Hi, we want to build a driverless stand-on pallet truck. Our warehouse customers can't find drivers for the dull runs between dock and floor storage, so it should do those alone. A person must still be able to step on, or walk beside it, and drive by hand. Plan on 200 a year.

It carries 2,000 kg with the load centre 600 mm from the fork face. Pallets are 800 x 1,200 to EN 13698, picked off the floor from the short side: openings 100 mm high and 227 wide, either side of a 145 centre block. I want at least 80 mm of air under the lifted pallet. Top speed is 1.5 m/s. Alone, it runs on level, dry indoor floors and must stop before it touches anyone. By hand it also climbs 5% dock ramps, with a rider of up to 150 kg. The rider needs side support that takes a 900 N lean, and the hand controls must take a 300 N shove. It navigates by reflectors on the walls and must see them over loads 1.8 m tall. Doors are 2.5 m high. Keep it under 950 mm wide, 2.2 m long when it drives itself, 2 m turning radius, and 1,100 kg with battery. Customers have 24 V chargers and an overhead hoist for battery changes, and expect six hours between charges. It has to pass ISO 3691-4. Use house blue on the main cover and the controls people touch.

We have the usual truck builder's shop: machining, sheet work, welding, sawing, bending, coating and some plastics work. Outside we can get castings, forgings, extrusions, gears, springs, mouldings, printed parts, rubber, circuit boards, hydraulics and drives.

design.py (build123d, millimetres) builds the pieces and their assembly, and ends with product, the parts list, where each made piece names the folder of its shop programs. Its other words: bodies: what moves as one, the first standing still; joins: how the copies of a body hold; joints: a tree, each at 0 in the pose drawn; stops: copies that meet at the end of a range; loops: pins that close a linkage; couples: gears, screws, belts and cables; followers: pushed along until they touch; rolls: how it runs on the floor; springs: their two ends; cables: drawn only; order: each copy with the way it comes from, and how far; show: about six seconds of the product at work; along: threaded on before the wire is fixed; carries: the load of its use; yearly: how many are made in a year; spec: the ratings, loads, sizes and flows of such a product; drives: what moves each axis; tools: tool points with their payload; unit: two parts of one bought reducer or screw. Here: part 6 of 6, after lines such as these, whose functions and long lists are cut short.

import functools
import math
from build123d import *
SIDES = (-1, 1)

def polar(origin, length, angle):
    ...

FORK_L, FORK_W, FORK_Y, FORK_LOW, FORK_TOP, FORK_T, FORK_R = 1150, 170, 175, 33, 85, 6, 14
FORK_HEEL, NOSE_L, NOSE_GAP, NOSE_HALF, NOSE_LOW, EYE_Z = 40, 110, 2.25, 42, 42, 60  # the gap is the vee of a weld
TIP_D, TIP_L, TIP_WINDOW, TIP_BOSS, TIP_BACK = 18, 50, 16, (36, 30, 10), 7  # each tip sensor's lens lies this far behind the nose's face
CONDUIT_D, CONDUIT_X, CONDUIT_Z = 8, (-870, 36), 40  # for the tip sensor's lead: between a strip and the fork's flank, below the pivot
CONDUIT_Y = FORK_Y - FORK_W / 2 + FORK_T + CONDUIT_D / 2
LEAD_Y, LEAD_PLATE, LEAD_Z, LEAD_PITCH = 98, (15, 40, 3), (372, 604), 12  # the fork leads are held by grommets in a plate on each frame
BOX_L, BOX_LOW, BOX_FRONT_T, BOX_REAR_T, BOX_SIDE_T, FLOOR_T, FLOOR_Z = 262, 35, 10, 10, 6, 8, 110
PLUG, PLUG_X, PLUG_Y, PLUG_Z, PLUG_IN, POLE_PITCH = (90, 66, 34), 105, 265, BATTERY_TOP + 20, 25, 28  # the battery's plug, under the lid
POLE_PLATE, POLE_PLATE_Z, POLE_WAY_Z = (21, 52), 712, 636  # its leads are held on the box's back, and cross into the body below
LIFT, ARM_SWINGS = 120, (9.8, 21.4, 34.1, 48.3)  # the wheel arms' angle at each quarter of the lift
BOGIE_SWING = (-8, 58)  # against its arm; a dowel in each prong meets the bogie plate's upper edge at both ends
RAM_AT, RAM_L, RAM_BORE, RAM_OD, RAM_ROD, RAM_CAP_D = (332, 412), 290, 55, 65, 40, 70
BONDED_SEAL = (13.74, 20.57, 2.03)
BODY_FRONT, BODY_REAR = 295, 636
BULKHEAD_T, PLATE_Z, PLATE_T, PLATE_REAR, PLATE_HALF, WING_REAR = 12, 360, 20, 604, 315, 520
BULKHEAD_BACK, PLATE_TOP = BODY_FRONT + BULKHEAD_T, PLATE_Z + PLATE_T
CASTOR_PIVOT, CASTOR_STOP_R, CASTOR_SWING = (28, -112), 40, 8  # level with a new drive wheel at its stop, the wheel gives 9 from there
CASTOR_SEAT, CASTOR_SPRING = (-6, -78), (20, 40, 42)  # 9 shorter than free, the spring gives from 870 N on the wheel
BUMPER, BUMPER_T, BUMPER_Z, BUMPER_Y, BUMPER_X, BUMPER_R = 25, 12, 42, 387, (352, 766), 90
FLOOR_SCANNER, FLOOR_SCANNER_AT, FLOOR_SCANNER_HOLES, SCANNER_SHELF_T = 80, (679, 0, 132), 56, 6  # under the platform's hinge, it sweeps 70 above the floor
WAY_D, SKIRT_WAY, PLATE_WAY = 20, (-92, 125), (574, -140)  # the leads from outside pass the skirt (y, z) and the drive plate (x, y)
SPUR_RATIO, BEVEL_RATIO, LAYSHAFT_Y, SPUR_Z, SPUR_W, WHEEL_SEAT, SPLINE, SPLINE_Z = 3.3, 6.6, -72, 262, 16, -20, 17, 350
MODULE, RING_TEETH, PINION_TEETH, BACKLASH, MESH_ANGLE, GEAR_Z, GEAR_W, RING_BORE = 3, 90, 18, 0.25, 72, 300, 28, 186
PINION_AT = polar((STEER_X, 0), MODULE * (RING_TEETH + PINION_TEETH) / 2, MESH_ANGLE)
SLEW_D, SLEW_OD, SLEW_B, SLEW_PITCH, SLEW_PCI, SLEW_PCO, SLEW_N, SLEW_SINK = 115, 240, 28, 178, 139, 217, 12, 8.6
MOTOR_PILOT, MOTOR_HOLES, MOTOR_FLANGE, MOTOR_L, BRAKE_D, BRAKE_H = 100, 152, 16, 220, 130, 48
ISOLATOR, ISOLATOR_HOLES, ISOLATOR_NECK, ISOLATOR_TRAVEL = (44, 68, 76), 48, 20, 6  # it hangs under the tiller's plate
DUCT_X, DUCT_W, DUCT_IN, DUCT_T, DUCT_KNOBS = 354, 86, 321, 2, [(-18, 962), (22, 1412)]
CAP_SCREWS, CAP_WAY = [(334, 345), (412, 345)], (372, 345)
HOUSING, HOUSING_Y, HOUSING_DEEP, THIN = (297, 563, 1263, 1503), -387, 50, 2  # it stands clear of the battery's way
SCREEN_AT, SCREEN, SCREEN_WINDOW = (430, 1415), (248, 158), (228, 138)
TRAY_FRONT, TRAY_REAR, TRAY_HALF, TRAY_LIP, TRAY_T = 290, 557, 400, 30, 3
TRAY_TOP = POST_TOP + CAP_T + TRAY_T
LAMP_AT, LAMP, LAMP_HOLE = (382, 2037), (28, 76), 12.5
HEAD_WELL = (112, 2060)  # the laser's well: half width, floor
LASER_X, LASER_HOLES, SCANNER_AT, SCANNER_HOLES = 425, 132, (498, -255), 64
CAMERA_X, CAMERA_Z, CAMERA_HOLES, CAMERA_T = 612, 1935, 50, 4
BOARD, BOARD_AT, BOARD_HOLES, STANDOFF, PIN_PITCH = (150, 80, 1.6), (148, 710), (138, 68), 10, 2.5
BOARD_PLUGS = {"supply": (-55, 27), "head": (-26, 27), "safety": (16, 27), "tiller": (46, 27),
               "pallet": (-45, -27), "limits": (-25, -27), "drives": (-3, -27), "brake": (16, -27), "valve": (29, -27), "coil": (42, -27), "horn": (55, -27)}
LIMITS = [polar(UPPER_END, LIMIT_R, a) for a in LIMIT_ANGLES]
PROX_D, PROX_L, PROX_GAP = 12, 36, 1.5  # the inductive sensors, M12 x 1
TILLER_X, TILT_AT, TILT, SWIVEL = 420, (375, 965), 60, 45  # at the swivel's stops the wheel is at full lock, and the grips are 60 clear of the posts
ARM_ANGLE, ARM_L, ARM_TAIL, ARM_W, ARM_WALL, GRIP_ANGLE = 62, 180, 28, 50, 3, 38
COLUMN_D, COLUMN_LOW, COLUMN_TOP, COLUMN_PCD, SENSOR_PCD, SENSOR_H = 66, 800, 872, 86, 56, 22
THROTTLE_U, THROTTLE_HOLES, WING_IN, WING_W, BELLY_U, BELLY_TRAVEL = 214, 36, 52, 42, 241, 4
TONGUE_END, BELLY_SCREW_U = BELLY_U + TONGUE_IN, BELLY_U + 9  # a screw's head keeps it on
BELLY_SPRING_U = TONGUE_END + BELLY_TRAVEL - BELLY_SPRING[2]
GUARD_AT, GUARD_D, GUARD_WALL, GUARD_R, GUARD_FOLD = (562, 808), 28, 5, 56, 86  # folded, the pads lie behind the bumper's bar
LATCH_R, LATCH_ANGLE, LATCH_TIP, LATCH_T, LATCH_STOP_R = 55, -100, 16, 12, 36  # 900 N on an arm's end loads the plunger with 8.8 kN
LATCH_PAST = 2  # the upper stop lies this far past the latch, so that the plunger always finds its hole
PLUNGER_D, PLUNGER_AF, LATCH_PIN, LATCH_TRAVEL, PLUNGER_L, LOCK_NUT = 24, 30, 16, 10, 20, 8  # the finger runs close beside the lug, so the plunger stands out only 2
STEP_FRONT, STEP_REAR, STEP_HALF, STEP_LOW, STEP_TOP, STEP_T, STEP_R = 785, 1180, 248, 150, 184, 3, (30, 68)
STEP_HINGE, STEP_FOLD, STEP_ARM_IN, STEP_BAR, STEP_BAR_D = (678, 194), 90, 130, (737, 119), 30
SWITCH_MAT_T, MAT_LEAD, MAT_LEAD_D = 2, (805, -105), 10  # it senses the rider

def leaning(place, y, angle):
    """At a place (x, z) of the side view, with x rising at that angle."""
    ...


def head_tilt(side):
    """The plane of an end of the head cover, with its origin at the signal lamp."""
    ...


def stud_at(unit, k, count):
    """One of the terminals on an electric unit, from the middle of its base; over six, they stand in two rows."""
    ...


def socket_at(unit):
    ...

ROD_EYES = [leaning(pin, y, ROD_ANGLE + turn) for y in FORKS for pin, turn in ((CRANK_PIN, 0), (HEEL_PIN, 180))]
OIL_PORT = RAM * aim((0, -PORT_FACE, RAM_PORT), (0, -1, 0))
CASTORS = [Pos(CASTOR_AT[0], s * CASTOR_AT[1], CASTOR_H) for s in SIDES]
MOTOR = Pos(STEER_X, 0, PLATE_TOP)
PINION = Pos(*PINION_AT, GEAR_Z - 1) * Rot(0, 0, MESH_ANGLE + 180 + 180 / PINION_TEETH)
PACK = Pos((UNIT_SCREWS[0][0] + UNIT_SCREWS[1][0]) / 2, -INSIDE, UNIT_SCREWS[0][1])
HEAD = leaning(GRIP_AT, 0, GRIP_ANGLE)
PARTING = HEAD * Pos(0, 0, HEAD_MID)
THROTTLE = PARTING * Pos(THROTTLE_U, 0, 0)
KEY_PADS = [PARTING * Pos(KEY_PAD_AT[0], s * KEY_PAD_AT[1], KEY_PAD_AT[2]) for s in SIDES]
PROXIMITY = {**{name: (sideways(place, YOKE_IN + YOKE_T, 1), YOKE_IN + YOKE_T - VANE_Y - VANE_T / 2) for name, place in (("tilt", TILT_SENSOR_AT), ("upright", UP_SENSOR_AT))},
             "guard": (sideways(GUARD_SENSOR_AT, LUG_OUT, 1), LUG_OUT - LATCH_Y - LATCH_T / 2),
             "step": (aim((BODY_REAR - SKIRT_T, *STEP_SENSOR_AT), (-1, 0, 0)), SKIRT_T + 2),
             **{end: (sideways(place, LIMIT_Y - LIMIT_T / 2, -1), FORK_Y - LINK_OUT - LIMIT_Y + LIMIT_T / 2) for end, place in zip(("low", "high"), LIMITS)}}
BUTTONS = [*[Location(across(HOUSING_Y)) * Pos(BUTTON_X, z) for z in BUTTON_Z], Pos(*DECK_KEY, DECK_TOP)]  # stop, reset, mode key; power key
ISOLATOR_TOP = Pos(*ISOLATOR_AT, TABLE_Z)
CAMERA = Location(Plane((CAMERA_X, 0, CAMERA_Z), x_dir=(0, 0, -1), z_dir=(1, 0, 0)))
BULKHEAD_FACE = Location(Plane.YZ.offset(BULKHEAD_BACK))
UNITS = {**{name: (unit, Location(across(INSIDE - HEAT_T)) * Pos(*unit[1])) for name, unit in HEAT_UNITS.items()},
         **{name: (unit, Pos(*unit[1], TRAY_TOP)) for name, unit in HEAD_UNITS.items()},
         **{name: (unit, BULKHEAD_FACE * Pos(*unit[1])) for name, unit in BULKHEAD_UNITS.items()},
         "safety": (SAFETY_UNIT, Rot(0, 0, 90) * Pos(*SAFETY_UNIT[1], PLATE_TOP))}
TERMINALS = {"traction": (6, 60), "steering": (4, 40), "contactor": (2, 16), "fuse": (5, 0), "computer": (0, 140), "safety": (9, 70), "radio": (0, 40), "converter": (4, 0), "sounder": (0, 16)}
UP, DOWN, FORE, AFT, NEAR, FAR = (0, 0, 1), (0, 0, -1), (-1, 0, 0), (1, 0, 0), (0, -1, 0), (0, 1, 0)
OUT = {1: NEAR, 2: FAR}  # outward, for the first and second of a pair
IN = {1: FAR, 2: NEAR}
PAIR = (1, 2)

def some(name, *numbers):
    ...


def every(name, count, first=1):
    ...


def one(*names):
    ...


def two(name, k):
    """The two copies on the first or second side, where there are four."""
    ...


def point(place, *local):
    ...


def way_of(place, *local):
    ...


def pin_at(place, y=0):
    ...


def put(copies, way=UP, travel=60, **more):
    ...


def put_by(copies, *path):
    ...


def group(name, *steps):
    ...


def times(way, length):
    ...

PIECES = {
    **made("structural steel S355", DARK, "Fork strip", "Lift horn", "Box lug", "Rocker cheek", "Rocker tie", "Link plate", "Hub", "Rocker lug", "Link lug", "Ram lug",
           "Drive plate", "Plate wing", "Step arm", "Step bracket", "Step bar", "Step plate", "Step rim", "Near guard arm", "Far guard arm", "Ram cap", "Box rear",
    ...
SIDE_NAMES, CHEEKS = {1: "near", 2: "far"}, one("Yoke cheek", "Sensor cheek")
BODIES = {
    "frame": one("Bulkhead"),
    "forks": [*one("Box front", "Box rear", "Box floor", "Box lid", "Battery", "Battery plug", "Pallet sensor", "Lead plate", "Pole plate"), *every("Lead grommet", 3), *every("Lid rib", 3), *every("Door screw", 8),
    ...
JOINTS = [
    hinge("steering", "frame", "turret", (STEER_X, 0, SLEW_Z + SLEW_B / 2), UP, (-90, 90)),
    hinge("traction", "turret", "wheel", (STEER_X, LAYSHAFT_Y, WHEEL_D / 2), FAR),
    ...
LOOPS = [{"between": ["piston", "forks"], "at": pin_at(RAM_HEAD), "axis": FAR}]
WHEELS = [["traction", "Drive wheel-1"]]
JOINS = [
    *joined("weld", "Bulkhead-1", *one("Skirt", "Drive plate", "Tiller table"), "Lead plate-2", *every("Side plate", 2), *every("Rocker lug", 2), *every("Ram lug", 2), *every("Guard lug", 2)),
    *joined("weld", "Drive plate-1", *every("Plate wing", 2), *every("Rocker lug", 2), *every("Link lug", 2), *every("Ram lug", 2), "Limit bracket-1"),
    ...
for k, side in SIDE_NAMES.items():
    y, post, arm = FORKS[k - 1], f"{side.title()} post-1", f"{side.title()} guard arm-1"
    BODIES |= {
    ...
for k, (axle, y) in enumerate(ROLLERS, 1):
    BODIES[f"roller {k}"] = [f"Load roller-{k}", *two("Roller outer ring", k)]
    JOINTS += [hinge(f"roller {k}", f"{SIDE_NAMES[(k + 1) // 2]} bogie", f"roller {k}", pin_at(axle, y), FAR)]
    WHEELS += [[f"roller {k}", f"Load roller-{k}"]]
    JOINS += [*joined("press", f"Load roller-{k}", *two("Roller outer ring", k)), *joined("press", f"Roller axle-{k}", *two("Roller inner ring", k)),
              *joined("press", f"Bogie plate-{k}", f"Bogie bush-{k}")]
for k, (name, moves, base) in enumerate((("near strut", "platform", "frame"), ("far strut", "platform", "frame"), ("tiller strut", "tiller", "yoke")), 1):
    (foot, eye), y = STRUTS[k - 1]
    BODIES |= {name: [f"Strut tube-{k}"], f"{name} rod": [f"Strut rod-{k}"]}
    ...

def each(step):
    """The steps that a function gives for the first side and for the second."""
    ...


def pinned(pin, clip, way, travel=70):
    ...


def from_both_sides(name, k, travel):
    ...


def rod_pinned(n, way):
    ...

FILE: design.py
def roller(k):
    """A roller with its two bearings and shims, on its axle."""
    rings = lambda n: [f"Roller inner ring-{n}", f"Roller outer ring-{n}"]
    return group(f"roller {k}", put(f"Load roller-{k}"), put(rings(2 * k - 1), NEAR), put(f"Roller axle-{k}", FAR, 110), put(rings(2 * k), FAR),
                 put(f"Roller shim-{2 * k - 1}", NEAR), put(f"Roller shim-{2 * k}", FAR))


def button(kind, k, n, way):
    """An operator goes through the panel from the front; its nut and contacts follow from behind."""
    back = times(way, -1)
    return [put([f"{kind} body-{k}", f"{kind} head-{k}"], way), put(f"Button nut-{n}", back), put(f"{kind} contacts-{k}", back)]


ROD_WAY = way_of(ROD_EYES[0], 1, 0, 0)
HEAD_UP, HEAD_DOWN = way_of(HEAD, *UP), way_of(HEAD, *DOWN)
ORDER = [
    # The drive frame is welded and bushed
    put("Bulkhead-1"), put("Skirt-1", AFT, 400), put(every("Skirt rib", 2), UP, 200), put("Drive plate-1", AFT, 400),
    *each(lambda k: [put(f"Plate wing-{k}", OUT[k]), put(f"Side plate-{k}", OUT[k]), put(f"Cover tab-{k}", AFT), put(f"Castor post-{k}", DOWN, 360), put(f"Castor shelf-{k}", DOWN, 260), put(f"Rocker lug-{k}", DOWN, 400), put(f"Link lug-{k}"), put(f"Ram lug-{k}", AFT),
                     put(f"Guard lug-{k}", AFT, 300)]),
    put("Limit bracket-1", AFT), put("Tiller table-1"), put(every("Step bracket", 2), AFT), put("Step bar-1", NEAR, 360), put("Scanner shelf-1", UP, 120), put(every("Skirt strut lug", 2), UP, 120),
    put("Fold ledge-1"), put("Lead plate-2", AFT), put(every("Lead grommet", 3, 4), UP, 15), put(every("Latch bar", 2), NEAR, 160), put(every("Swivel stop", 2)),
    *each(lambda k: [put_by(f"Pivot bush-{k + 8}", times(OUT[k], 40), (0, 0, -150)), put(f"Lug bush-{k}", OUT[k], 40), put(f"Guard bush-{k}", IN[k], 30)]),
    put("Way bush-1", AFT, 40), put("Way bush-2", UP, 40), put_by("Step sensor-1", (-45, 0, 0), (0, 0, -260)), put(every("Limit sensor", 2), NEAR, 30), put(every("Limit nut", 2), FAR, 15),
    put("Floor scanner-1", DOWN, 120), put(every("Floor scanner screw", 2), UP, 120),
    # The fork frame, with the linkage raised into it from below
    *[roller(k) for k in range(1, 5)],

    *each(lambda k: [
        group(f"bogie {k}", put(f"Bogie plate-{2 * k - 1}"), put(f"@roller {2 * k - 1}", FAR), put(f"@roller {2 * k}", FAR), put(f"Bogie plate-{2 * k}", FAR), *from_both_sides("Bogie bush", k, 20)),
        group(f"rod {k}", put(f"Pull rod-{k}"), put(f"Heel nut-{k}", ROD_WAY), put(f"Heel eye-{k}", ROD_WAY), put(f"Rod nut-{k}", times(ROD_WAY, -1)), put(f"Rod eye-{k}", times(ROD_WAY, -1)),
              *from_both_sides("Eye bush", 2 * k - 1, 30), *from_both_sides("Eye bush", 2 * k, 30))]),
    group("linkage", put("Rocker tie-1"),
          *each(lambda k: [put(f"Rocker cheek-{k + 1}", OUT[k], 100), put(f"Rocker cheek-{3 * k - 2}", OUT[k], 100), put(f"Hub-{k}", OUT[k], 130)]),
          *each(lambda k: from_both_sides("Pivot bush", k, 40)),
          *each(lambda k: [put(f"@rod {k}", FORE), *rod_pinned(k, OUT[k]), put(f"Wheel arm-{k}", UP, 80), *from_both_sides("Pivot bush", k + 2, 40), put(f"Rod pin-{k + 4}", OUT[k], 110),
                           *[put_by(clip, times(way, 8), times(DOWN, 50)) for clip, way in zip(two("Rod clip", k + 4), (NEAR, FAR))],
                           *from_both_sides("Bogie stop", k, 30), put(f"@bogie {k}", DOWN, 100), *pinned(f"Bogie pin-{k}", f"Bogie clip-{k}", OUT[k], 140)])),
    group("forks", put("Box front-1"),
          *each(lambda k: [put(f"Fork-{k}", DOWN), put(f"Fork nose-{k}", FORE, 130), put(f"Tip boss-{k}", DOWN), put(f"Conduit-{k}", DOWN), put(two("Fork strip", k), DOWN, 120)]),
          put("Box floor-1", AFT, 260), put("Box rear-1", AFT), put(every("Lift horn", 2), AFT), put(every("Box lug", 2), AFT), put(one("Lead plate", "Pole plate"), AFT),
          *each(lambda k: [put(two("Battery stop", k), OUT[k]), put(two("Door batten", k), OUT[k]), put(f"Box side-{k}", OUT[k])]),  # the sides go on once the strips are reamed
          *each(lambda k: [put(f"Lug bush-{k + 2}", OUT[k], 40)]), put(every("Lead grommet", 3), UP, 15), put(every("Pole grommet", 2), UP, 15),
          *[put_by(f"Tip sensor-{k}", (20, 0, 0), (0, 0, -100)) for k in PAIR], put_by("Pallet sensor-1", (20, 0, 0), (0, 0, -100)),
          put("@linkage", DOWN, 150),
          *each(lambda k: [put(two("Hub shim", k), DOWN), put(f"Pivot shaft-{k}", IN[k], 170), put(f"Pivot shaft-{k + 2}", OUT[k], 180), put(some("Keeper screw", k, k + 2), DOWN),
                           put(two("Link plate", k), AFT), *pinned(f"Link pin-{k}", f"Link clip-{k}", OUT[k])])),
    put("@forks", FORE, 300),
    *each(lambda k: [put(two("Rocker ring", k), DOWN, 110), *rod_pinned(k + 2, OUT[k]), *pinned(f"Link pin-{k + 2}", f"Link clip-{k + 2}", OUT[k])]),
    # The cylinder
    group("piston", put("Ram piston-1"), put("Piston seal-1", DOWN), put("Guide strip-1"), put("Ram rod-1")),
    group("gland", put("Ram gland-1"), put("Gland O-ring-1", DOWN), put("Rod wiper-1")),
    group("cylinder", put("Ram cap-1"), put("Ram barrel-1"), put("@piston", UP, 200), put("@gland", UP, 120), put("Port seal-1", NEAR), put("Hose adaptor-1", NEAR)),
    put("@cylinder", AFT, 320), *each(lambda k: [put_by(f"Ram pin-{k}", (0, -104, 0), (320, 0, 0)), put(f"Ram clip-{k}", FAR, 12)]),
    # Wheels and drives
    group("turret", put(one("Gearbox case", "Gearbox input", "Gearbox layshaft", "Gearbox output")), put("Drive wheel-1", FAR, 200), put(every("Wheel screw", 5), FAR, 100), put("Ring gear-1"),
          put(one("Slew outer ring", "Slew inner ring")), put(every("Gear screw", SLEW_N), UP, 80), put("Ring spacer-1")),
    put("@turret", DOWN, 400), put(every("Slew screw", SLEW_N)),
    *each(lambda k: [put([f"Castor {part}-{k}" for part in ("plate", "fork", "arm", "spring", "wheel")], DOWN, 240), put(every("Castor screw", 4, 4 * k - 3), DOWN, 230)]),
    put_by(one("Traction stator", "Traction rotor", "Traction brake", "Traction encoder"), (0, 0, 64), (280, 0, 0)),
    *each(lambda k: [put_by(some("Motor screw", k, k + 2), (0, 0, 45), times(OUT[k], 30), (280, 0, 0))]),
    group("steering motor", put(one("Steering gearmotor", "Steering shaft")), put("Pinion key-1", way_of(PINION, 1, 0, 0), 20), put("Pinion-1", DOWN), put("Pinion washer-1", DOWN), put("Pinion screw-1", DOWN)),
    put_by("@steering motor", (0, 0, 100), (200, 0, 0)), *each(lambda k: [put_by(some("Gearmotor screw", k, k + 2), (0, 0, 40), times(OUT[k], 12), (260, 0, 0))]),
    # Pump and electrics
    put(one("Converter", "Sounder"), AFT, 30), put(every("Unit screw", 4, 9), AFT, 30), put(every("Standoff", 4), AFT, 30), put("Interface board-1", AFT, 30), put(every("Board screw", 4), AFT, 30),
    put_by("Power pack-1", (0, 10, 0), (300, 0, 0)), put(every("Pack screw", 2), NEAR),
    group("heat plate", put("Heat plate-1"), put(one("Traction controller", "Steering controller", "Contactor", "Fuse block"), NEAR), put(every("Unit screw", 8), NEAR, 80)),
    put_by("@heat plate", (0, -10, 0), (340, 0, 0)), put(every("Heat plate screw", 2), FAR),
    put_by("Safety controller-1", (0, 0, 10), (200, 0, 0)), put(some("Unit screw", 13, 14), UP, 90),
    put_by(one("Isolator body", "Isolator stem"), (0, 0, -60), (200, 0, 0)), put(every("Isolator screw", 2)),
    *each(lambda k: [put(f"Box door-{k}", OUT[k]), put(f"Door pull-{k}", OUT[k]), put(every("Door screw", 4, 4 * k - 3), OUT[k])]),
    # Tiller column, guard latch and deck
    group("column", put("Tiller column-1"), put(["Column inner ring-1", "Column outer ring-1"], DOWN), put(["Column inner ring-2", "Column outer ring-2"])),
    put_by("@column", (0, 0, -100), (115, 0, 0), (0, 0, -15), (160, 0, 0)), put(every("Column screw", 4)),
    group("latch hub", put("Latch hub-1"), put("Latch finger-1", FAR)),
    put("@latch hub", pin_at(polar((0, 0), 1, LATCH_ANGLE + 138)), 120, turn={"at": pin_at(GUARD_AT), "axis": list(FAR), "angle": 47}), put("Guard sensor-1", FAR, 30),
    group("deck", put("Deck-1"), *button("Key", 2, 4, UP)), put("@deck", UP, 140), put(every("Deck sleeve", 4)), put(every("Deck screw", 4)), put("Isolator knob-1"),
    # Tiller
    group("tiller arm", put("Tiller arm-1"), put("Arm strut lug-1", NEAR), put("Tilt vane-1", FAR), put("Spine-1", way_of(HEAD, 1, 0, 0)), put(every("Spine gusset", 2), HEAD_DOWN), put(every("Grip", 2), HEAD_UP),
          put(one("Throttle switch", "Throttle shaft", "Belly plunger"), HEAD_UP), put(every("Switch screw", 2), HEAD_DOWN),
          put("Upper shell-1", HEAD_UP, 100), put("Lower shell-1", HEAD_DOWN, 130), put(every("Shell screw", 4), HEAD_DOWN, 80), put(every("Key pad", 2), HEAD_UP),
          *each(lambda k: [put(f"Throttle wing-{k}", OUT[k])]), put("Belly spring-1", way_of(HEAD, 1, 0, 0)), put("Belly button-1", way_of(HEAD, 1, 0, 0)), put("Belly screw-1", HEAD_DOWN)),
    group("tiller", put("Yoke base-1"), put("Tiller spindle-1", DOWN), put(CHEEKS), put("Tilt bar-1", NEAR, 80), put("Swivel stop-3", DOWN),
          put("@tiller arm", way_of(leaning(TILT_AT, 0, ARM_ANGLE), 1, 0, 0), 100), *pinned("Tilt pin-1", "Tilt clip-1", NEAR, 90),
          put(["Strut tube-3", "Strut rod-3"], AFT), put(some("Strut screw", 5, 6), FAR, 24), put(one("Tilt sensor", "Upright sensor"), FAR, 30)),
    put("@tiller", UP, 130), put("Spindle clip-1", DOWN, 40), put(one("Angle sensor", "Angle sensor rotor"), DOWN, 40), put_by(every("Sensor screw", 2), (0, 0, -45), (240, 0, 0)),
    put_by("Sensor set screw-1", (12, 0, 0), (0, 0, -30), (220, 0, 0)),
    *each(lambda k: [put_by(f"{SIDE_NAMES[k].title()} hood-1", times(OUT[k], 45), (0, 0, 60), (-260, 0, 0)), put(two("Hood screw", k), OUT[k])]),
    # Guard arms
    *each(lambda k: [group(f"guard {k}", put(f"Guard shaft-{k}"), put(f"{SIDE_NAMES[k].title()} guard arm-1", OUT[k])), put(f"@guard {k}", OUT[k], 400), put(two("Guard pin", k), AFT)]),
    *[step for n in range(1, 5) for step in (put(f"Pad half-{n}", OUT[2 - n % 2]), put(two("Pad sleeve", n), OUT[2 - n % 2]), put(two("Pad screw", n), OUT[2 - n % 2]))],
    group("plunger", put(one("Plunger body", "Plunger pin")), put("Plunger nut-1", NEAR)), put("@plunger", FAR),
    *each(lambda k: [put(f"Cowl pillar-{k}", OUT[k], 30)]), put("Cowl-1", AFT, 120), *each(lambda k: [put(f"Cowl washer-{k}", OUT[k]), put(f"Cowl screw-{k}", OUT[k])]),
    # Bumper and platform
    group("bumper", put("Bumper-1"), put(every("Bumper block", 2), FORE), put(every("Bumper stay", 2)), put(every("Bumper lug", 4)), put("Safety edge-1")),
    put("@bumper", AFT, 500), *each(lambda k: [put(two("Bumper screw", k), OUT[k])]), put(every("Bumper screw", 4, 5), AFT),
    group("platform", put("Step plate-1"), put(every("Step arm", 2), DOWN, 100), put("Step rim-1", DOWN), put("Step ramp-1"), put(every("Step strut lug", 2), DOWN), put("Switch mat-1"), put("Step mat-1")),
    put("@platform", UP, 120),
    *each(lambda k: [group(f"step pin {k}", put(f"Step pin-{k}"), put(f"Pin flag-{k}", IN[k])), *pinned(f"@step pin {k}", f"Step clip-{k}", OUT[k]), put(f"Flag screw-{k}", OUT[k]),
                     *[put_by(parts, (0, 40, 0), (110, 0, -16), (0, 0, -140)) for parts in ([f"Strut tube-{k}", f"Strut rod-{k}"], two("Strut screw", k))]]),
    # Gantry
    group("post 1", put("Near post-1"), put(["Post foot-1", *two("Duct boss", 1)], FAR), put("Post cap-1"), put(one("Hatch", "Antenna pad", "Console"), NEAR), put(one("Hatch cap", "Screen housing"), NEAR),
          put("Housing back-1", FAR), put(one("Screen frame", "Screen glass"), NEAR), *button("Stop", 1, 1, NEAR), *button("Reset", 1, 2, NEAR), *button("Key", 1, 3, NEAR)),
    group("post 2", put("Far post-1"), put(["Post foot-2", *two("Duct boss", 2)], NEAR), put("Post cap-2")),
    *each(lambda k: [put(f"@post {k}", UP, 200), put([*two("Foot washer", k), f"Wide washer-{k}"], OUT[k]), put(every("Foot screw", 3, 3 * k - 2), OUT[k]), put(f"Duct-{k}", IN[k]), put([f"Duct knob-{k}", f"Duct lever-{k}"], IN[k])]),
    group("tray", put("Head tray-1"), put("Laser stand-1"), put("Camera bracket-1", AFT), put("Scanner-1", DOWN), put(every("Scanner screw", 2)),
          put(one("Computer", "Radio")), put(every("Head unit screw", 4), UP, 90), put(every("Head unit nut", 4), DOWN), put("Camera-1", AFT), put(every("Camera screw", 2), AFT)),
    put("@tray"), put(every("Tray screw", 4)), put(every("Cable bush", 2)), put(every("Laser dowel", 2)), put(one("Navigation laser", "Laser window")), put(every("Laser screw", 2), UP, 160),
    group("head cover", put("Head cover-1"), *each(lambda k: [put(f"Signal lamp-{k}", tuple(head_tilt(SIDES[k - 1]).z_dir)), put(f"Lamp nut-{k}", tuple(-head_tilt(SIDES[k - 1]).z_dir))])),
    put("@head cover", UP, 280), put(every("Well sleeve", 4)), put(every("Well screw", 4)),
    # The battery is lowered into the finished truck, as at every change
    put_by("Battery-1", (0, 0, 780), (-300, 0, 0)), put_by("Battery plug-1", (PLUG_IN + 5, 0, 0), (0, 0, 120)),
    group("lid", put("Box lid-1"), put(every("Lid rib", 3), DOWN)), put("@lid", UP, 80),
    # The blue cover closes the body; its two screws open it for service
    put("Blue cover-1", AFT, 140), *each(lambda k: [put(f"Cover sleeve-{k}", OUT[k]), put(f"Cover screw-{k}", OUT[k])]),
]


def cable(d, *stations, finish="black rubber"):
    """A cable through points of the frame; a body's name among them holds for the next point only."""
    bodies = [a if isinstance(a, str) else "frame" for a, b in zip(("frame", *stations), stations) if not isinstance(b, str)]
    points = [Vector(*p) for p in stations if not isinstance(p, str)]
    legs = [(b - a).normalized() for a, b in zip(points, points[1:])]
    ways = [(a + b).normalized() for a, b in zip([legs[0], *legs], [*legs, legs[-1]])]
    return {"d": d, "finish": finish, "through": [[body, [round(v, 1) for v in p], [round(v, 3) for v in way]] for body, p, way in zip(bodies, points, ways)]}


def on(body, *points):
    return [item for p in points for item in (body, p)]


def terminal(name, k, lead=36):
    """A cable's first two points: on a terminal of an electric unit, and straight out from it."""
    unit, place = UNITS[name]
    u, v, h = stud_at(unit, k, TERMINALS[name][0])
    return [point(place, u, v, h), point(place, u, v, h + lead)]


def socket(name, u=0, lead=18):
    unit, place = UNITS[name]
    _, v, h = socket_at(unit)
    return [point(place, u, v, h), point(place, u, v, h + lead)]


def plug(name, aside=0):
    """The same on the interface board."""
    u, v = BOARD_PLUGS[name]
    return [point(BULKHEAD_FACE * Pos(*BOARD_AT), u + aside, v, STANDOFF + BOARD[2] + h) for h in (0, 32)]


def sensor_tail(name):
    place, to_target = PROXIMITY[name]
    return point(place, 0, 0, PROX_L + PROX_GAP - to_target)


def isolator_stud(side):
    return [point(ISOLATOR_TOP, 0, side * ISOLATOR[1] / 4, -ISOLATOR[2] - h) for h in (10, 36)]


def into(ends):
    return ends[::-1]


def fork_lead(k, start, end):
    """From a sensor in the fork frame, up the battery box's back and through the bulkhead."""
    y = LEAD_Y + LEAD_PITCH * k
    low, high = ([(x + LEAD_PLATE[0] / 2, y, z + s * 14) for s in SIDES] for x, z in zip((BOX_L, BULKHEAD_BACK), LEAD_Z))
    return cable(5, *on("forks", *start, (226, y - 13, 99), (258, y - 13, 100), (272, y - 11, 122), (271, y - 6, 170), (low[0][0], y, 300), *low), (280, y, 470), (301, y, 545), *high,
                 (high[1][0] + 4, y, 632), *end)


def tip_lead(side):
    """It goes on, in front of the motor, to a socket of its own on the safety controller."""
    inner, z, tail, run = side * CONDUIT_Y, CONDUIT_Z, TIP_BACK + TIP_L - FORK_L, 646 + 6 * side
    start = [(tail, side * FORK_Y, EYE_Z), (tail + 10, side * (FORK_Y - 10), EYE_Z), (NOSE_L - FORK_L - 20, side * (FORK_Y - 58), z + 12), (NOSE_L - FORK_L + 30, inner, z + 4),
             (-990, inner, z + 3), *[(x, inner, z) for x in (-910, *CONDUIT_X, 52)], (94, side * 86, 68), (160, 40 + side * 48, 96)]
    return fork_lead(side, start, [(346, LEAD_Y + side * LEAD_PITCH - 8, run + 2), (384, 40, run), (390, -60, run), (440, -128 + 6 * side, run), (498, -161 + 12 * side, 590), *into(terminal("safety", 7 + (side > 0)))])


def yoke_lead(name, angle, way, end):
    """From a sensor on the yoke, round the cheek's edge and down the spindle beside the tiller's cable."""
    return cable(3, *on("yoke", sensor_tail(name), *way, *[(*polar((TILLER_X, 0), 4.5, angle), z) for z in (898, 888, 768, 756)]), *end)


def pole_lead(side):
    """From the battery's plug, down the box's back and through the bulkhead."""
    x, y = BOX_L + POLE_PLATE[0] / 2, PLUG_Y + side * POLE_PITCH / 2
    way = [(PLUG_X + PLUG[0], PLUG_Z), (230, PLUG_Z - 3), (263, PLUG_Z - 26), (x, POLE_PLATE_Z + 20), (x, POLE_PLATE_Z - 14), (x + 9, POLE_WAY_Z + 24), (x + 45, POLE_WAY_Z)]
    return on("forks", *[pin_at(p, y) for p in way])


def rear_lead(k, *start):
    """From outside the skirt, through it and the drive plate to the safety controller."""
    (y, z), (x, way_y) = polar(SKIRT_WAY, 4, 90 * k), polar(PLATE_WAY, 4, 90 * k)
    return cable(4, *start, (BODY_REAR + 8, y, z), (BODY_REAR - 26, y, z), (x + 10, y - 12, z + 22), (x, way_y + 26, 200), *plate_lead(k))


def plate_lead(k):
    x, y = polar(PLATE_WAY, 4, 90 * k)
    return [(x, y, 300), (x, y, PLATE_Z - 10), (x, y, PLATE_TOP + 16), (x - 4, y - 6, 460), *into(socket("safety", 24 - 14 * k, 26))]


RED = "red rubber"
WAY_Y = CAP_WAY[1]
# Supply: the battery gives 24 V, 110 A when driving and 250 A for seconds, through its 320 A plug, the isolator on the deck, the slow 200 A fuse and the contactor.
#   Behind the contactor, on 25 mm2: the combined controller and the pump motor's plus; through the 40 A fuse, on 6 mm2: the steering controller.
#   Behind the isolator, through the 10 A fuse and the deck's key: the converter, whose 24 V 8 A rail feeds the interface board and all that hangs on it.
#   With that key off nothing draws current; the isolator makes the whole truck dead.
# Combined controller: gives the traction motor its three phases, reads the encoder's first output, and switches the pump motor's minus (130 A).
# Steering controller: one hybrid cable to its motor and encoder, and one to the tiller's angle sensor, which it feeds and reads on both channels.
# Safety controller, on the drive plate. Each of these reaches tested inputs of its own, by its own cable: the floor scanner, the bumper's edge, both tip sensors, the encoder's second output,
#   the platform's switch mat, the tilt, upright, platform and guard sensors, the isolator's two auxiliary contacts, and the post's stop (two channels), reset and mode key.
#   Each sensor's two outputs are on only while it is safe to drive, so a cut lead, a pulled plug or a dead sensor stops the truck.
#   Its two force-guided relays, in series, feed the board's SAFE rail (24 V, 3 A), and two more outputs enable both drives' torque. It reads back the contactor's mirror contact.
#   A stop opens all four: the drives lose their torque, the contactor drops and the brake closes, whatever the board's transistors do. From 1.5 m/s the laden truck stands in 1.4 m.
#   By itself the truck drives only with the platform, guard and upright sensors on: at 1.5 m/s toward the floor scanner (field 1.8 m), at 0.3 m/s toward the tip sensors.
#   The encoder gives it speed and direction, and it stops the truck above either limit.
#   By hand it drives only with the tiller in its drive zone, and the platform either folded or stood on.
# Interface board: a CAN node with its own processor and 5 V. At the computer's or the tiller's word it switches, from SAFE, the brake (1.3 A), lowering valve (0.8 A)
#   and contactor's coil (0.5 A), and from 24 V the horn (0.4 A). It reads the pallet and limit sensors, and joins drives, tiller, safety controller and computer on the bus.
# Tiller head: the throttle switch reads the belly button and both key pads (lift, lower, horn), and sends them by CAN.
# Head: one harness up the far post reaches the computer and, from there, the radio, navigation laser, overhead scanner, camera, lamps and, down the near post, the screen.
CABLES = [
    cable(9, *pole_lead(-1), (372, 236, 622), (424, 216, 640), (452, 176, 676), *into(isolator_stud(-1)), finish=RED),
    cable(9, *isolator_stud(1), (466, 204, 712), (424, 246, 724), (392, 264, 702), *into(terminal("fuse", 2)), finish=RED),
    cable(9, *pole_lead(1), (372, 266, 640), (440, 238, 625), (462, 226, 580), (410, 226, 548), (356, 232, 520), *into(terminal("traction", 0))),
    cable(9, *terminal("fuse", 3), (452, 270, 672), (478, 268, 640), (446, 250, 618), *into(terminal("contactor", 1)), finish=RED),
    cable(9, *terminal("contactor", 0), (380, 240, 600), (374, 238, 540), *into(terminal("traction", 1)), finish=RED),
    *[cable(9, *terminal("traction", k + 3), (412 + 24 * k, 216, 560), (432 + 22 * k, 180, 606), (448 + 20 * k, 140, 598), (448 + 20 * k, 107, 592), finish="orange rubber") for k in range(3)],
    cable(9, *terminal("contactor", 0), (390, 222, 660), (394, 170, 712), (394, 0, 716), (392, -200, 735), (388, -256, 756), (388, -280, 730), (388, -280, 699), finish=RED),
    cable(9, *terminal("traction", 2), (392, 222, 560), (404, 200, 680), (410, 130, 730), (410, 0, 732), (420, -200, 740), (432, -256, 756), (432, -280, 730), (432, -280, 699)),
    cable(5, *terminal("contactor", 0, 16), (372, 280, 656), *into(terminal("fuse", 1, 26)), finish=RED),
    cable(5, *terminal("fuse", 0, 18), (340, 294, 645), (342, 284, 610), *into(terminal("steering", 0, 26)), finish=RED),
    cable(5, *terminal("traction", 0, 22), (358, 268, 545), *into(terminal("steering", 1))),
    cable(8, *terminal("steering", 3), (470, 252, 600), (505, 200, 628), (516, 162, 618), (*PINION_AT, PLATE_TOP + 206), finish="orange rubber"),
    cable(4, *terminal("fuse", 4, 22), (446, 280, 716), (500, 210, 756), point(BUTTONS[3], 5, 12, -72), point(BUTTONS[3], 5, 12, -47), finish=RED),
    cable(4, point(BUTTONS[3], 5, -12, -47), point(BUTTONS[3], 5, -12, -72), (504, 118, 744), (460, 50, 726), (430, -40, 716), (384, -90, 730), *into(terminal("converter", 3, 20)), finish=RED),
    cable(4, *terminal("traction", 0, 22), (338, 240, 560), (372, 200, 650), (384, 100, 700), (382, -80, 704), *into(terminal("converter", 2, 20))),
    *[cable(4, *terminal("converter", k, 20), (382, -130, 756 + 5 * k), (382, 0, 756 + 5 * k), (378, 72, 748 + 5 * k), *into(plug("supply", 4 * k - 2)), finish=colour) for k, colour in enumerate((RED, "black rubber"))],
    cable(5, *plug("brake"), (385, 136, 664), (424, 92, 650), point(MOTOR, *polar((0, 0), BRAKE_D / 2, 116), MOTOR_FLANGE + MOTOR_L + 30)),
    cable(5, point(MOTOR, 0, 29, MOTOR_FLANGE + MOTOR_L + BRAKE_H + 13), (468, 104, 682), (472, 205, 640), (490, 250, 500), (450, 262, 412), *into(socket("traction", 18))),
    cable(5, *plug("valve"), (378, 130, 690), (384, 0, 690), (430, -180, 640), (490, -250, 540), point(PACK, 80, 86, 18)),
    cable(5, *plug("coil"), (368, 222, 650), (390, 262, 614), *into(socket("contactor"))),
    cable(4, *plug("horn"), (372, 170, 664), (378, 60, 668), (378, -60, 664), (372, -140, 626), *into(socket("sounder"))),
    cable(6, *plug("drives"), (366, 200, 640), (362, 250, 570), (376, 284, 544), *into(socket("steering", -13))),
    cable(6, *socket("steering", 13), (424, 284, 520), (424, 268, 440), *into(socket("traction"))),
    *[cable(4, sensor_tail(end), (x + 3, 94, z + 6), (x + 16, 86, z + 40), (368 + 3 * s, 100, 620), *into(plug("limits", 1.5 * PIN_PITCH * s))) for end, s, (x, z) in zip(("low", "high"), SIDES, LIMITS)],
    *[tip_lead(side) for side in SIDES],
    fork_lead(0, [(56, 0, EYE_Z + 10), (100, 8, 76), (165, 50, 100)], [(340, LEAD_Y + 4, 642), (364, LEAD_Y + 8, 662), *into(plug("pallet"))]),
    cable(6, *on("tiller", point(THROTTLE, -10, 0, 2), point(HEAD, 150, 0, 14), point(HEAD, 102, 0, 0), point(HEAD, 50, 0, -12), point(HEAD, 0, 0, -13),
                 *[point(leaning(TILT_AT, 0, ARM_ANGLE), u, 8, -15) for u in (130, 20, -ARM_TAIL)]),
          *on("yoke", (384, 6, 916), (408, 2, 910), *[(TILLER_X, 0, z) for z in (892, 876, 782, 766)]), (410, 14, 744), (396, 110, 748), (372, 170, 744), *into(plug("tiller"))),
    *[cable(3, *on("tiller", point(pad), point(pad, 0, 0, -7), point(pad, 14, -4 * s, -16), point(PARTING, 96, 34 * s, 6), point(PARTING, 126, 10 * s, 18), point(PARTING, 190, 8 * s, 20), point(THROTTLE, -4, 8 * s, 12)))
      for s, pad in zip(SIDES, KEY_PADS)],
    cable(4, (TILLER_X + COLUMN_D / 2, 0, COLUMN_LOW - 12), (470, 10, 780), (460, 50, 756), (432, 130, 716), (420, 220, 660), (398, 268, 570), *into(socket("steering"))),
    yoke_lead("tilt", 90, [(385, 64, 922), (403, 63, 933), (425, 51, 935), (445, 40, 926), (446, 20, 916), (428, 9, 910)], [(430, 2, 742), (440, -40, 724), (474, -120, 650), (482, -146, 540), *into(terminal("safety", 3))]),
    yoke_lead("upright", 0, [(429, 64, 918), (446, 60, 912), (456, 36, 908), (452, 8, 912), (432, 0, 911)], [(452, -30, 728), (500, -138, 670), (508, -222, 570), *into(terminal("safety", 5))]),
    cable(5, point(MOTOR, 0, -29, MOTOR_FLANGE + MOTOR_L + BRAKE_H + 13), (474, -66, 676), (510, -130, 650), (514, -192, 570), *into(terminal("safety", 6))),
    cable(4, sensor_tail("guard"), (523, 102, 796), (514, 100, 760), (500, 40, 730), (494, -100, 716), (490, -168, 620), *into(terminal("safety", 2))),
    cable(5, point(ISOLATOR_TOP, 0, -ISOLATOR[1] / 2 - 8, 12 - ISOLATOR[2]), (476, 98, 782), (484, 70, 756), (490, -60, 740), (490, -180, 670), (486, -197, 560), *into(terminal("safety", 1))),
    cable(8, *plug("safety"), (378, 140, 726), (384, 110, 714), (398, 56, 700), (400, -66, 692), (446, -108, 624), (478, -124, 540), *into(terminal("safety", 4))),
    rear_lead(0, (FLOOR_SCANNER_AT[0], -FLOOR_SCANNER / 2, 118), (676, -64, 120), (662, -84, 124)),
    rear_lead(1, *on("platform", (*MAT_LEAD, STEP_TOP - 2 * STEP_T), (800, -105, 166), (776, -104, 162), (730, -102, 184)), (684, -100, 192), (662, -96, 168), (658, -92, 140)),
    cable(4, sensor_tail("step"), (580, -134, 206), (571, -139, 236), *plate_lead(2)),
    rear_lead(3, (BUMPER_X[1] + BUMPER_T, -188, BUMPER_Z + BUMPER / 2), (766, -188, 60), (740, -190, 54), (690, -190, 48), (660, -160, 50), (654, -110, 62), (658, -94, 104)),
    cable(11, *plug("head"), (380, 170, 776), (372, 290, 800), (DUCT_X, WAY_Y - 3, 870), (DUCT_X, WAY_Y, 1000), (DUCT_X, WAY_Y, 1750), (*CAP_WAY, 1890), (*CAP_WAY, 1970), (376, 316, 2030), (382, 220, 2052),
          *into(socket("computer", -56, 22))),
    cable(6, *socket("computer", -18), (470, 112, 2030), (482, 0, 2010), (470, -220, 2010), (420, -266, 2016), *into(socket("radio", 8))),
    cable(6, *socket("computer", 0), (470, 114, 2036), (490, 54, 2024), (464, 4, 2014), (430, 0, 2030), (LASER_X, 0, HEAD_WELL[1])),
    cable(6, *socket("computer", 18), (494, 112, 2026), (498, 0, 1996), (498, -220, 1990), (*SCANNER_AT, 1968), (*SCANNER_AT, TRAY_TOP - TRAY_T)),
    cable(5, *socket("computer", 36), (506, 112, 2018), (512, 40, 1980), (536, 4, 1968), (570, 0, 1962), (592, 0, CAMERA_Z + 3), point(CAMERA)),

    cable(6, *socket("computer", 54), (520, 112, 2024), (516, 0, 2012), (512, -280, 2008), (430, -336, 2004), (380, -WAY_Y, 1975), (377, -WAY_Y, 1890), (377, -WAY_Y, 1420), (374, -356, 1384),
          (CAP_WAY[0], HOUSING_Y + 9, SCREEN_AT[1] - 40)),
    cable(7, point(BUTTONS[2], -5, -19, -40), (366, -WAY_Y, 1040), (DUCT_X - 4, -WAY_Y, 980), (DUCT_X, 3 - WAY_Y, 870), (372, -300, 806), (440, -244, 786), (484, -222, 700), (484, -222, 560),
          *into(terminal("safety", 0))),
    *[cable(4, point(BUTTONS[k], 5, -19, -40), point(BUTTONS[k + 1], 5, 19, -40)) for k in (0, 1)],
    cable(4, *socket("computer", -36), (376, 110, 2040), (362, 0, 2036), (366, -140, 2040), (LAMP_AT[0], -330, LAMP_AT[1]), point(Location(head_tilt(-1)), 0, 0, -16)),
    cable(4, *socket("computer", 66), (490, 210, 2040), (400, 300, 2044), (LAMP_AT[0], 340, LAMP_AT[1]), point(Location(head_tilt(1)), 0, 0, -16)),
    # The pressure hose, DN6, 400 bar
    cable(12, point(PACK, 0, 126, 0), (402, -228, 462), (366, -222, 416), (338, -180, 404), (334, -135, 418), "barrel", (RAM_AT[0], -90, 444), "barrel", point(OIL_PORT, 0, 0, BONDED_SEAL[2] + 19)),
]

product = {
    "name": "Stand-on pallet truck AGV, 2,000 kg",
    "yearly": 200,
    "pieces": PIECES,
    "bodies": BODIES,
    "joins": JOINS,
    "joints": JOINTS,
    "loops": LOOPS,
    "stops": [
        {"joint": "lift", "at": 0, "between": one("Ram piston", "Ram cap")},
        {"joint": "lift", "at": LIFT, "between": one("Ram piston", "Ram gland")},
        *[{"joint": f"{side} bogie", "at": end, "between": [f"Bogie stop-{2 * k}", f"Bogie plate-{2 * k}"]} for k, side in SIDE_NAMES.items() for end in BOGIE_SWING],
        *[{"joint": f"{side} castor arm", "at": end, "between": [f"Castor arm-{k}", f"Castor fork-{k}"]} for k, side in SIDE_NAMES.items() for end in (0, CASTOR_SWING)],
        {"joint": "platform", "at": 0, "between": one("Step arm", "Step bar")},
        {"joint": "platform", "at": STEP_FOLD, "between": one("Step ramp", "Fold ledge")},
        {"joint": "guards", "at": -LATCH_PAST, "between": ["Latch finger-1", "Latch bar-1"]},
        {"joint": "guards", "at": GUARD_FOLD, "between": ["Latch finger-1", "Latch bar-2"]},
        {"joint": "swivel", "at": -SWIVEL, "between": ["Swivel stop-3", "Swivel stop-1"]},
        {"joint": "swivel", "at": SWIVEL, "between": ["Swivel stop-3", "Swivel stop-2"]},
        {"joint": "tilt", "at": 0, "between": one("Tiller arm", "Tilt bar")},
        {"joint": "tilt", "at": TILT, "between": one("Tiller arm", "Tilt bar")},
        {"joint": "belly", "at": 0, "between": one("Belly button", "Belly screw")},
        {"joint": "belly", "at": BELLY_TRAVEL, "between": one("Belly button", "Spine")},
    ],
    "followers": [{"joint": "belly switch", "between": one("Belly plunger", "Belly button"), "toward": -1}],
    "couples": [
        {"follows": "pinion", "drive": "steering", "ratio": -RING_TEETH / PINION_TEETH, "between": one("Pinion", "Ring gear")},
        {"follows": "layshaft", "drive": "traction", "ratio": BEVEL_RATIO, "between": one("Gearbox layshaft", "Gearbox output"), "unit": True},
        {"follows": "rotor", "drive": "layshaft", "ratio": -SPUR_RATIO, "between": one("Gearbox input", "Gearbox layshaft"), "unit": True},
    ],
    "springs": [
        *[{"copy": f"Castor spring-{k}", "from": [f"{side} castor arm", point(CASTORS[k - 1], *pin_at(CASTOR_SEAT))],
           "to": [f"{side} castor", point(CASTORS[k - 1], *pin_at(polar(CASTOR_SEAT, CASTOR_SPRING[2], 90)))]} for k, side in SIDE_NAMES.items()],
        {"copy": "Belly spring-1", "from": ["tiller", point(HEAD, BELLY_SPRING_U, 0, 0)], "to": ["belly", point(HEAD, TONGUE_END + BELLY_TRAVEL, 0, 0)]},
    ],
    "rolls": {"along": AFT, "wheels": WHEELS},
    "drives": [
        {"joint": "traction", "by": one("Traction stator", "Traction rotor"), "rated": 260, "peak": 520, "speed": 690, "brake": True, "with": "steering"},
        {"joint": "steering", "by": one("Steering gearmotor", "Steering shaft"), "rated": 270, "peak": 540, "speed": 60},
        {"joint": "lift", "by": one("Ram barrel", "Ram rod"), "rated": 30000, "peak": 33000, "speed": 75, "brake": True},  # the pump's check valve holds the load
    ],
    "tools": [{"on": "Fork-1", "at": [-600, 0, FORK_TOP], "payload_kg": 2000}],  # both forks share it
    "cables": CABLES,
    "order": ORDER,
    "show": [
        {"move": {"latch": LATCH_TRAVEL}, "seconds": 0.2},
        {"move": {"platform": STEP_FOLD, "guards": GUARD_FOLD}, "seconds": 1},
        {"move": {"roll": -700}, "seconds": 1.3},
        *[{"move": {"lift": LIFT * k / 4, "near bogie": swing, "far bogie": swing}, "seconds": 0.4, "steady": True} for k, swing in enumerate(ARM_SWINGS, 1)],
        {"move": {"roll": 0}, "seconds": 1.3},
        {"move": {"steering": 90, "swivel": SWIVEL, "tilt": 30}, "seconds": 1},
    ],
    "carries": [{"on": every("Fork", 2), "newtons": 19620}, {"on": one("Step mat"), "newtons": 1500}],
    "spec": {"grams": 950000, "volts": 24, "watts": 4600, "loads": [{"in": "Ram barrel-1", "bar": 140}]},
}
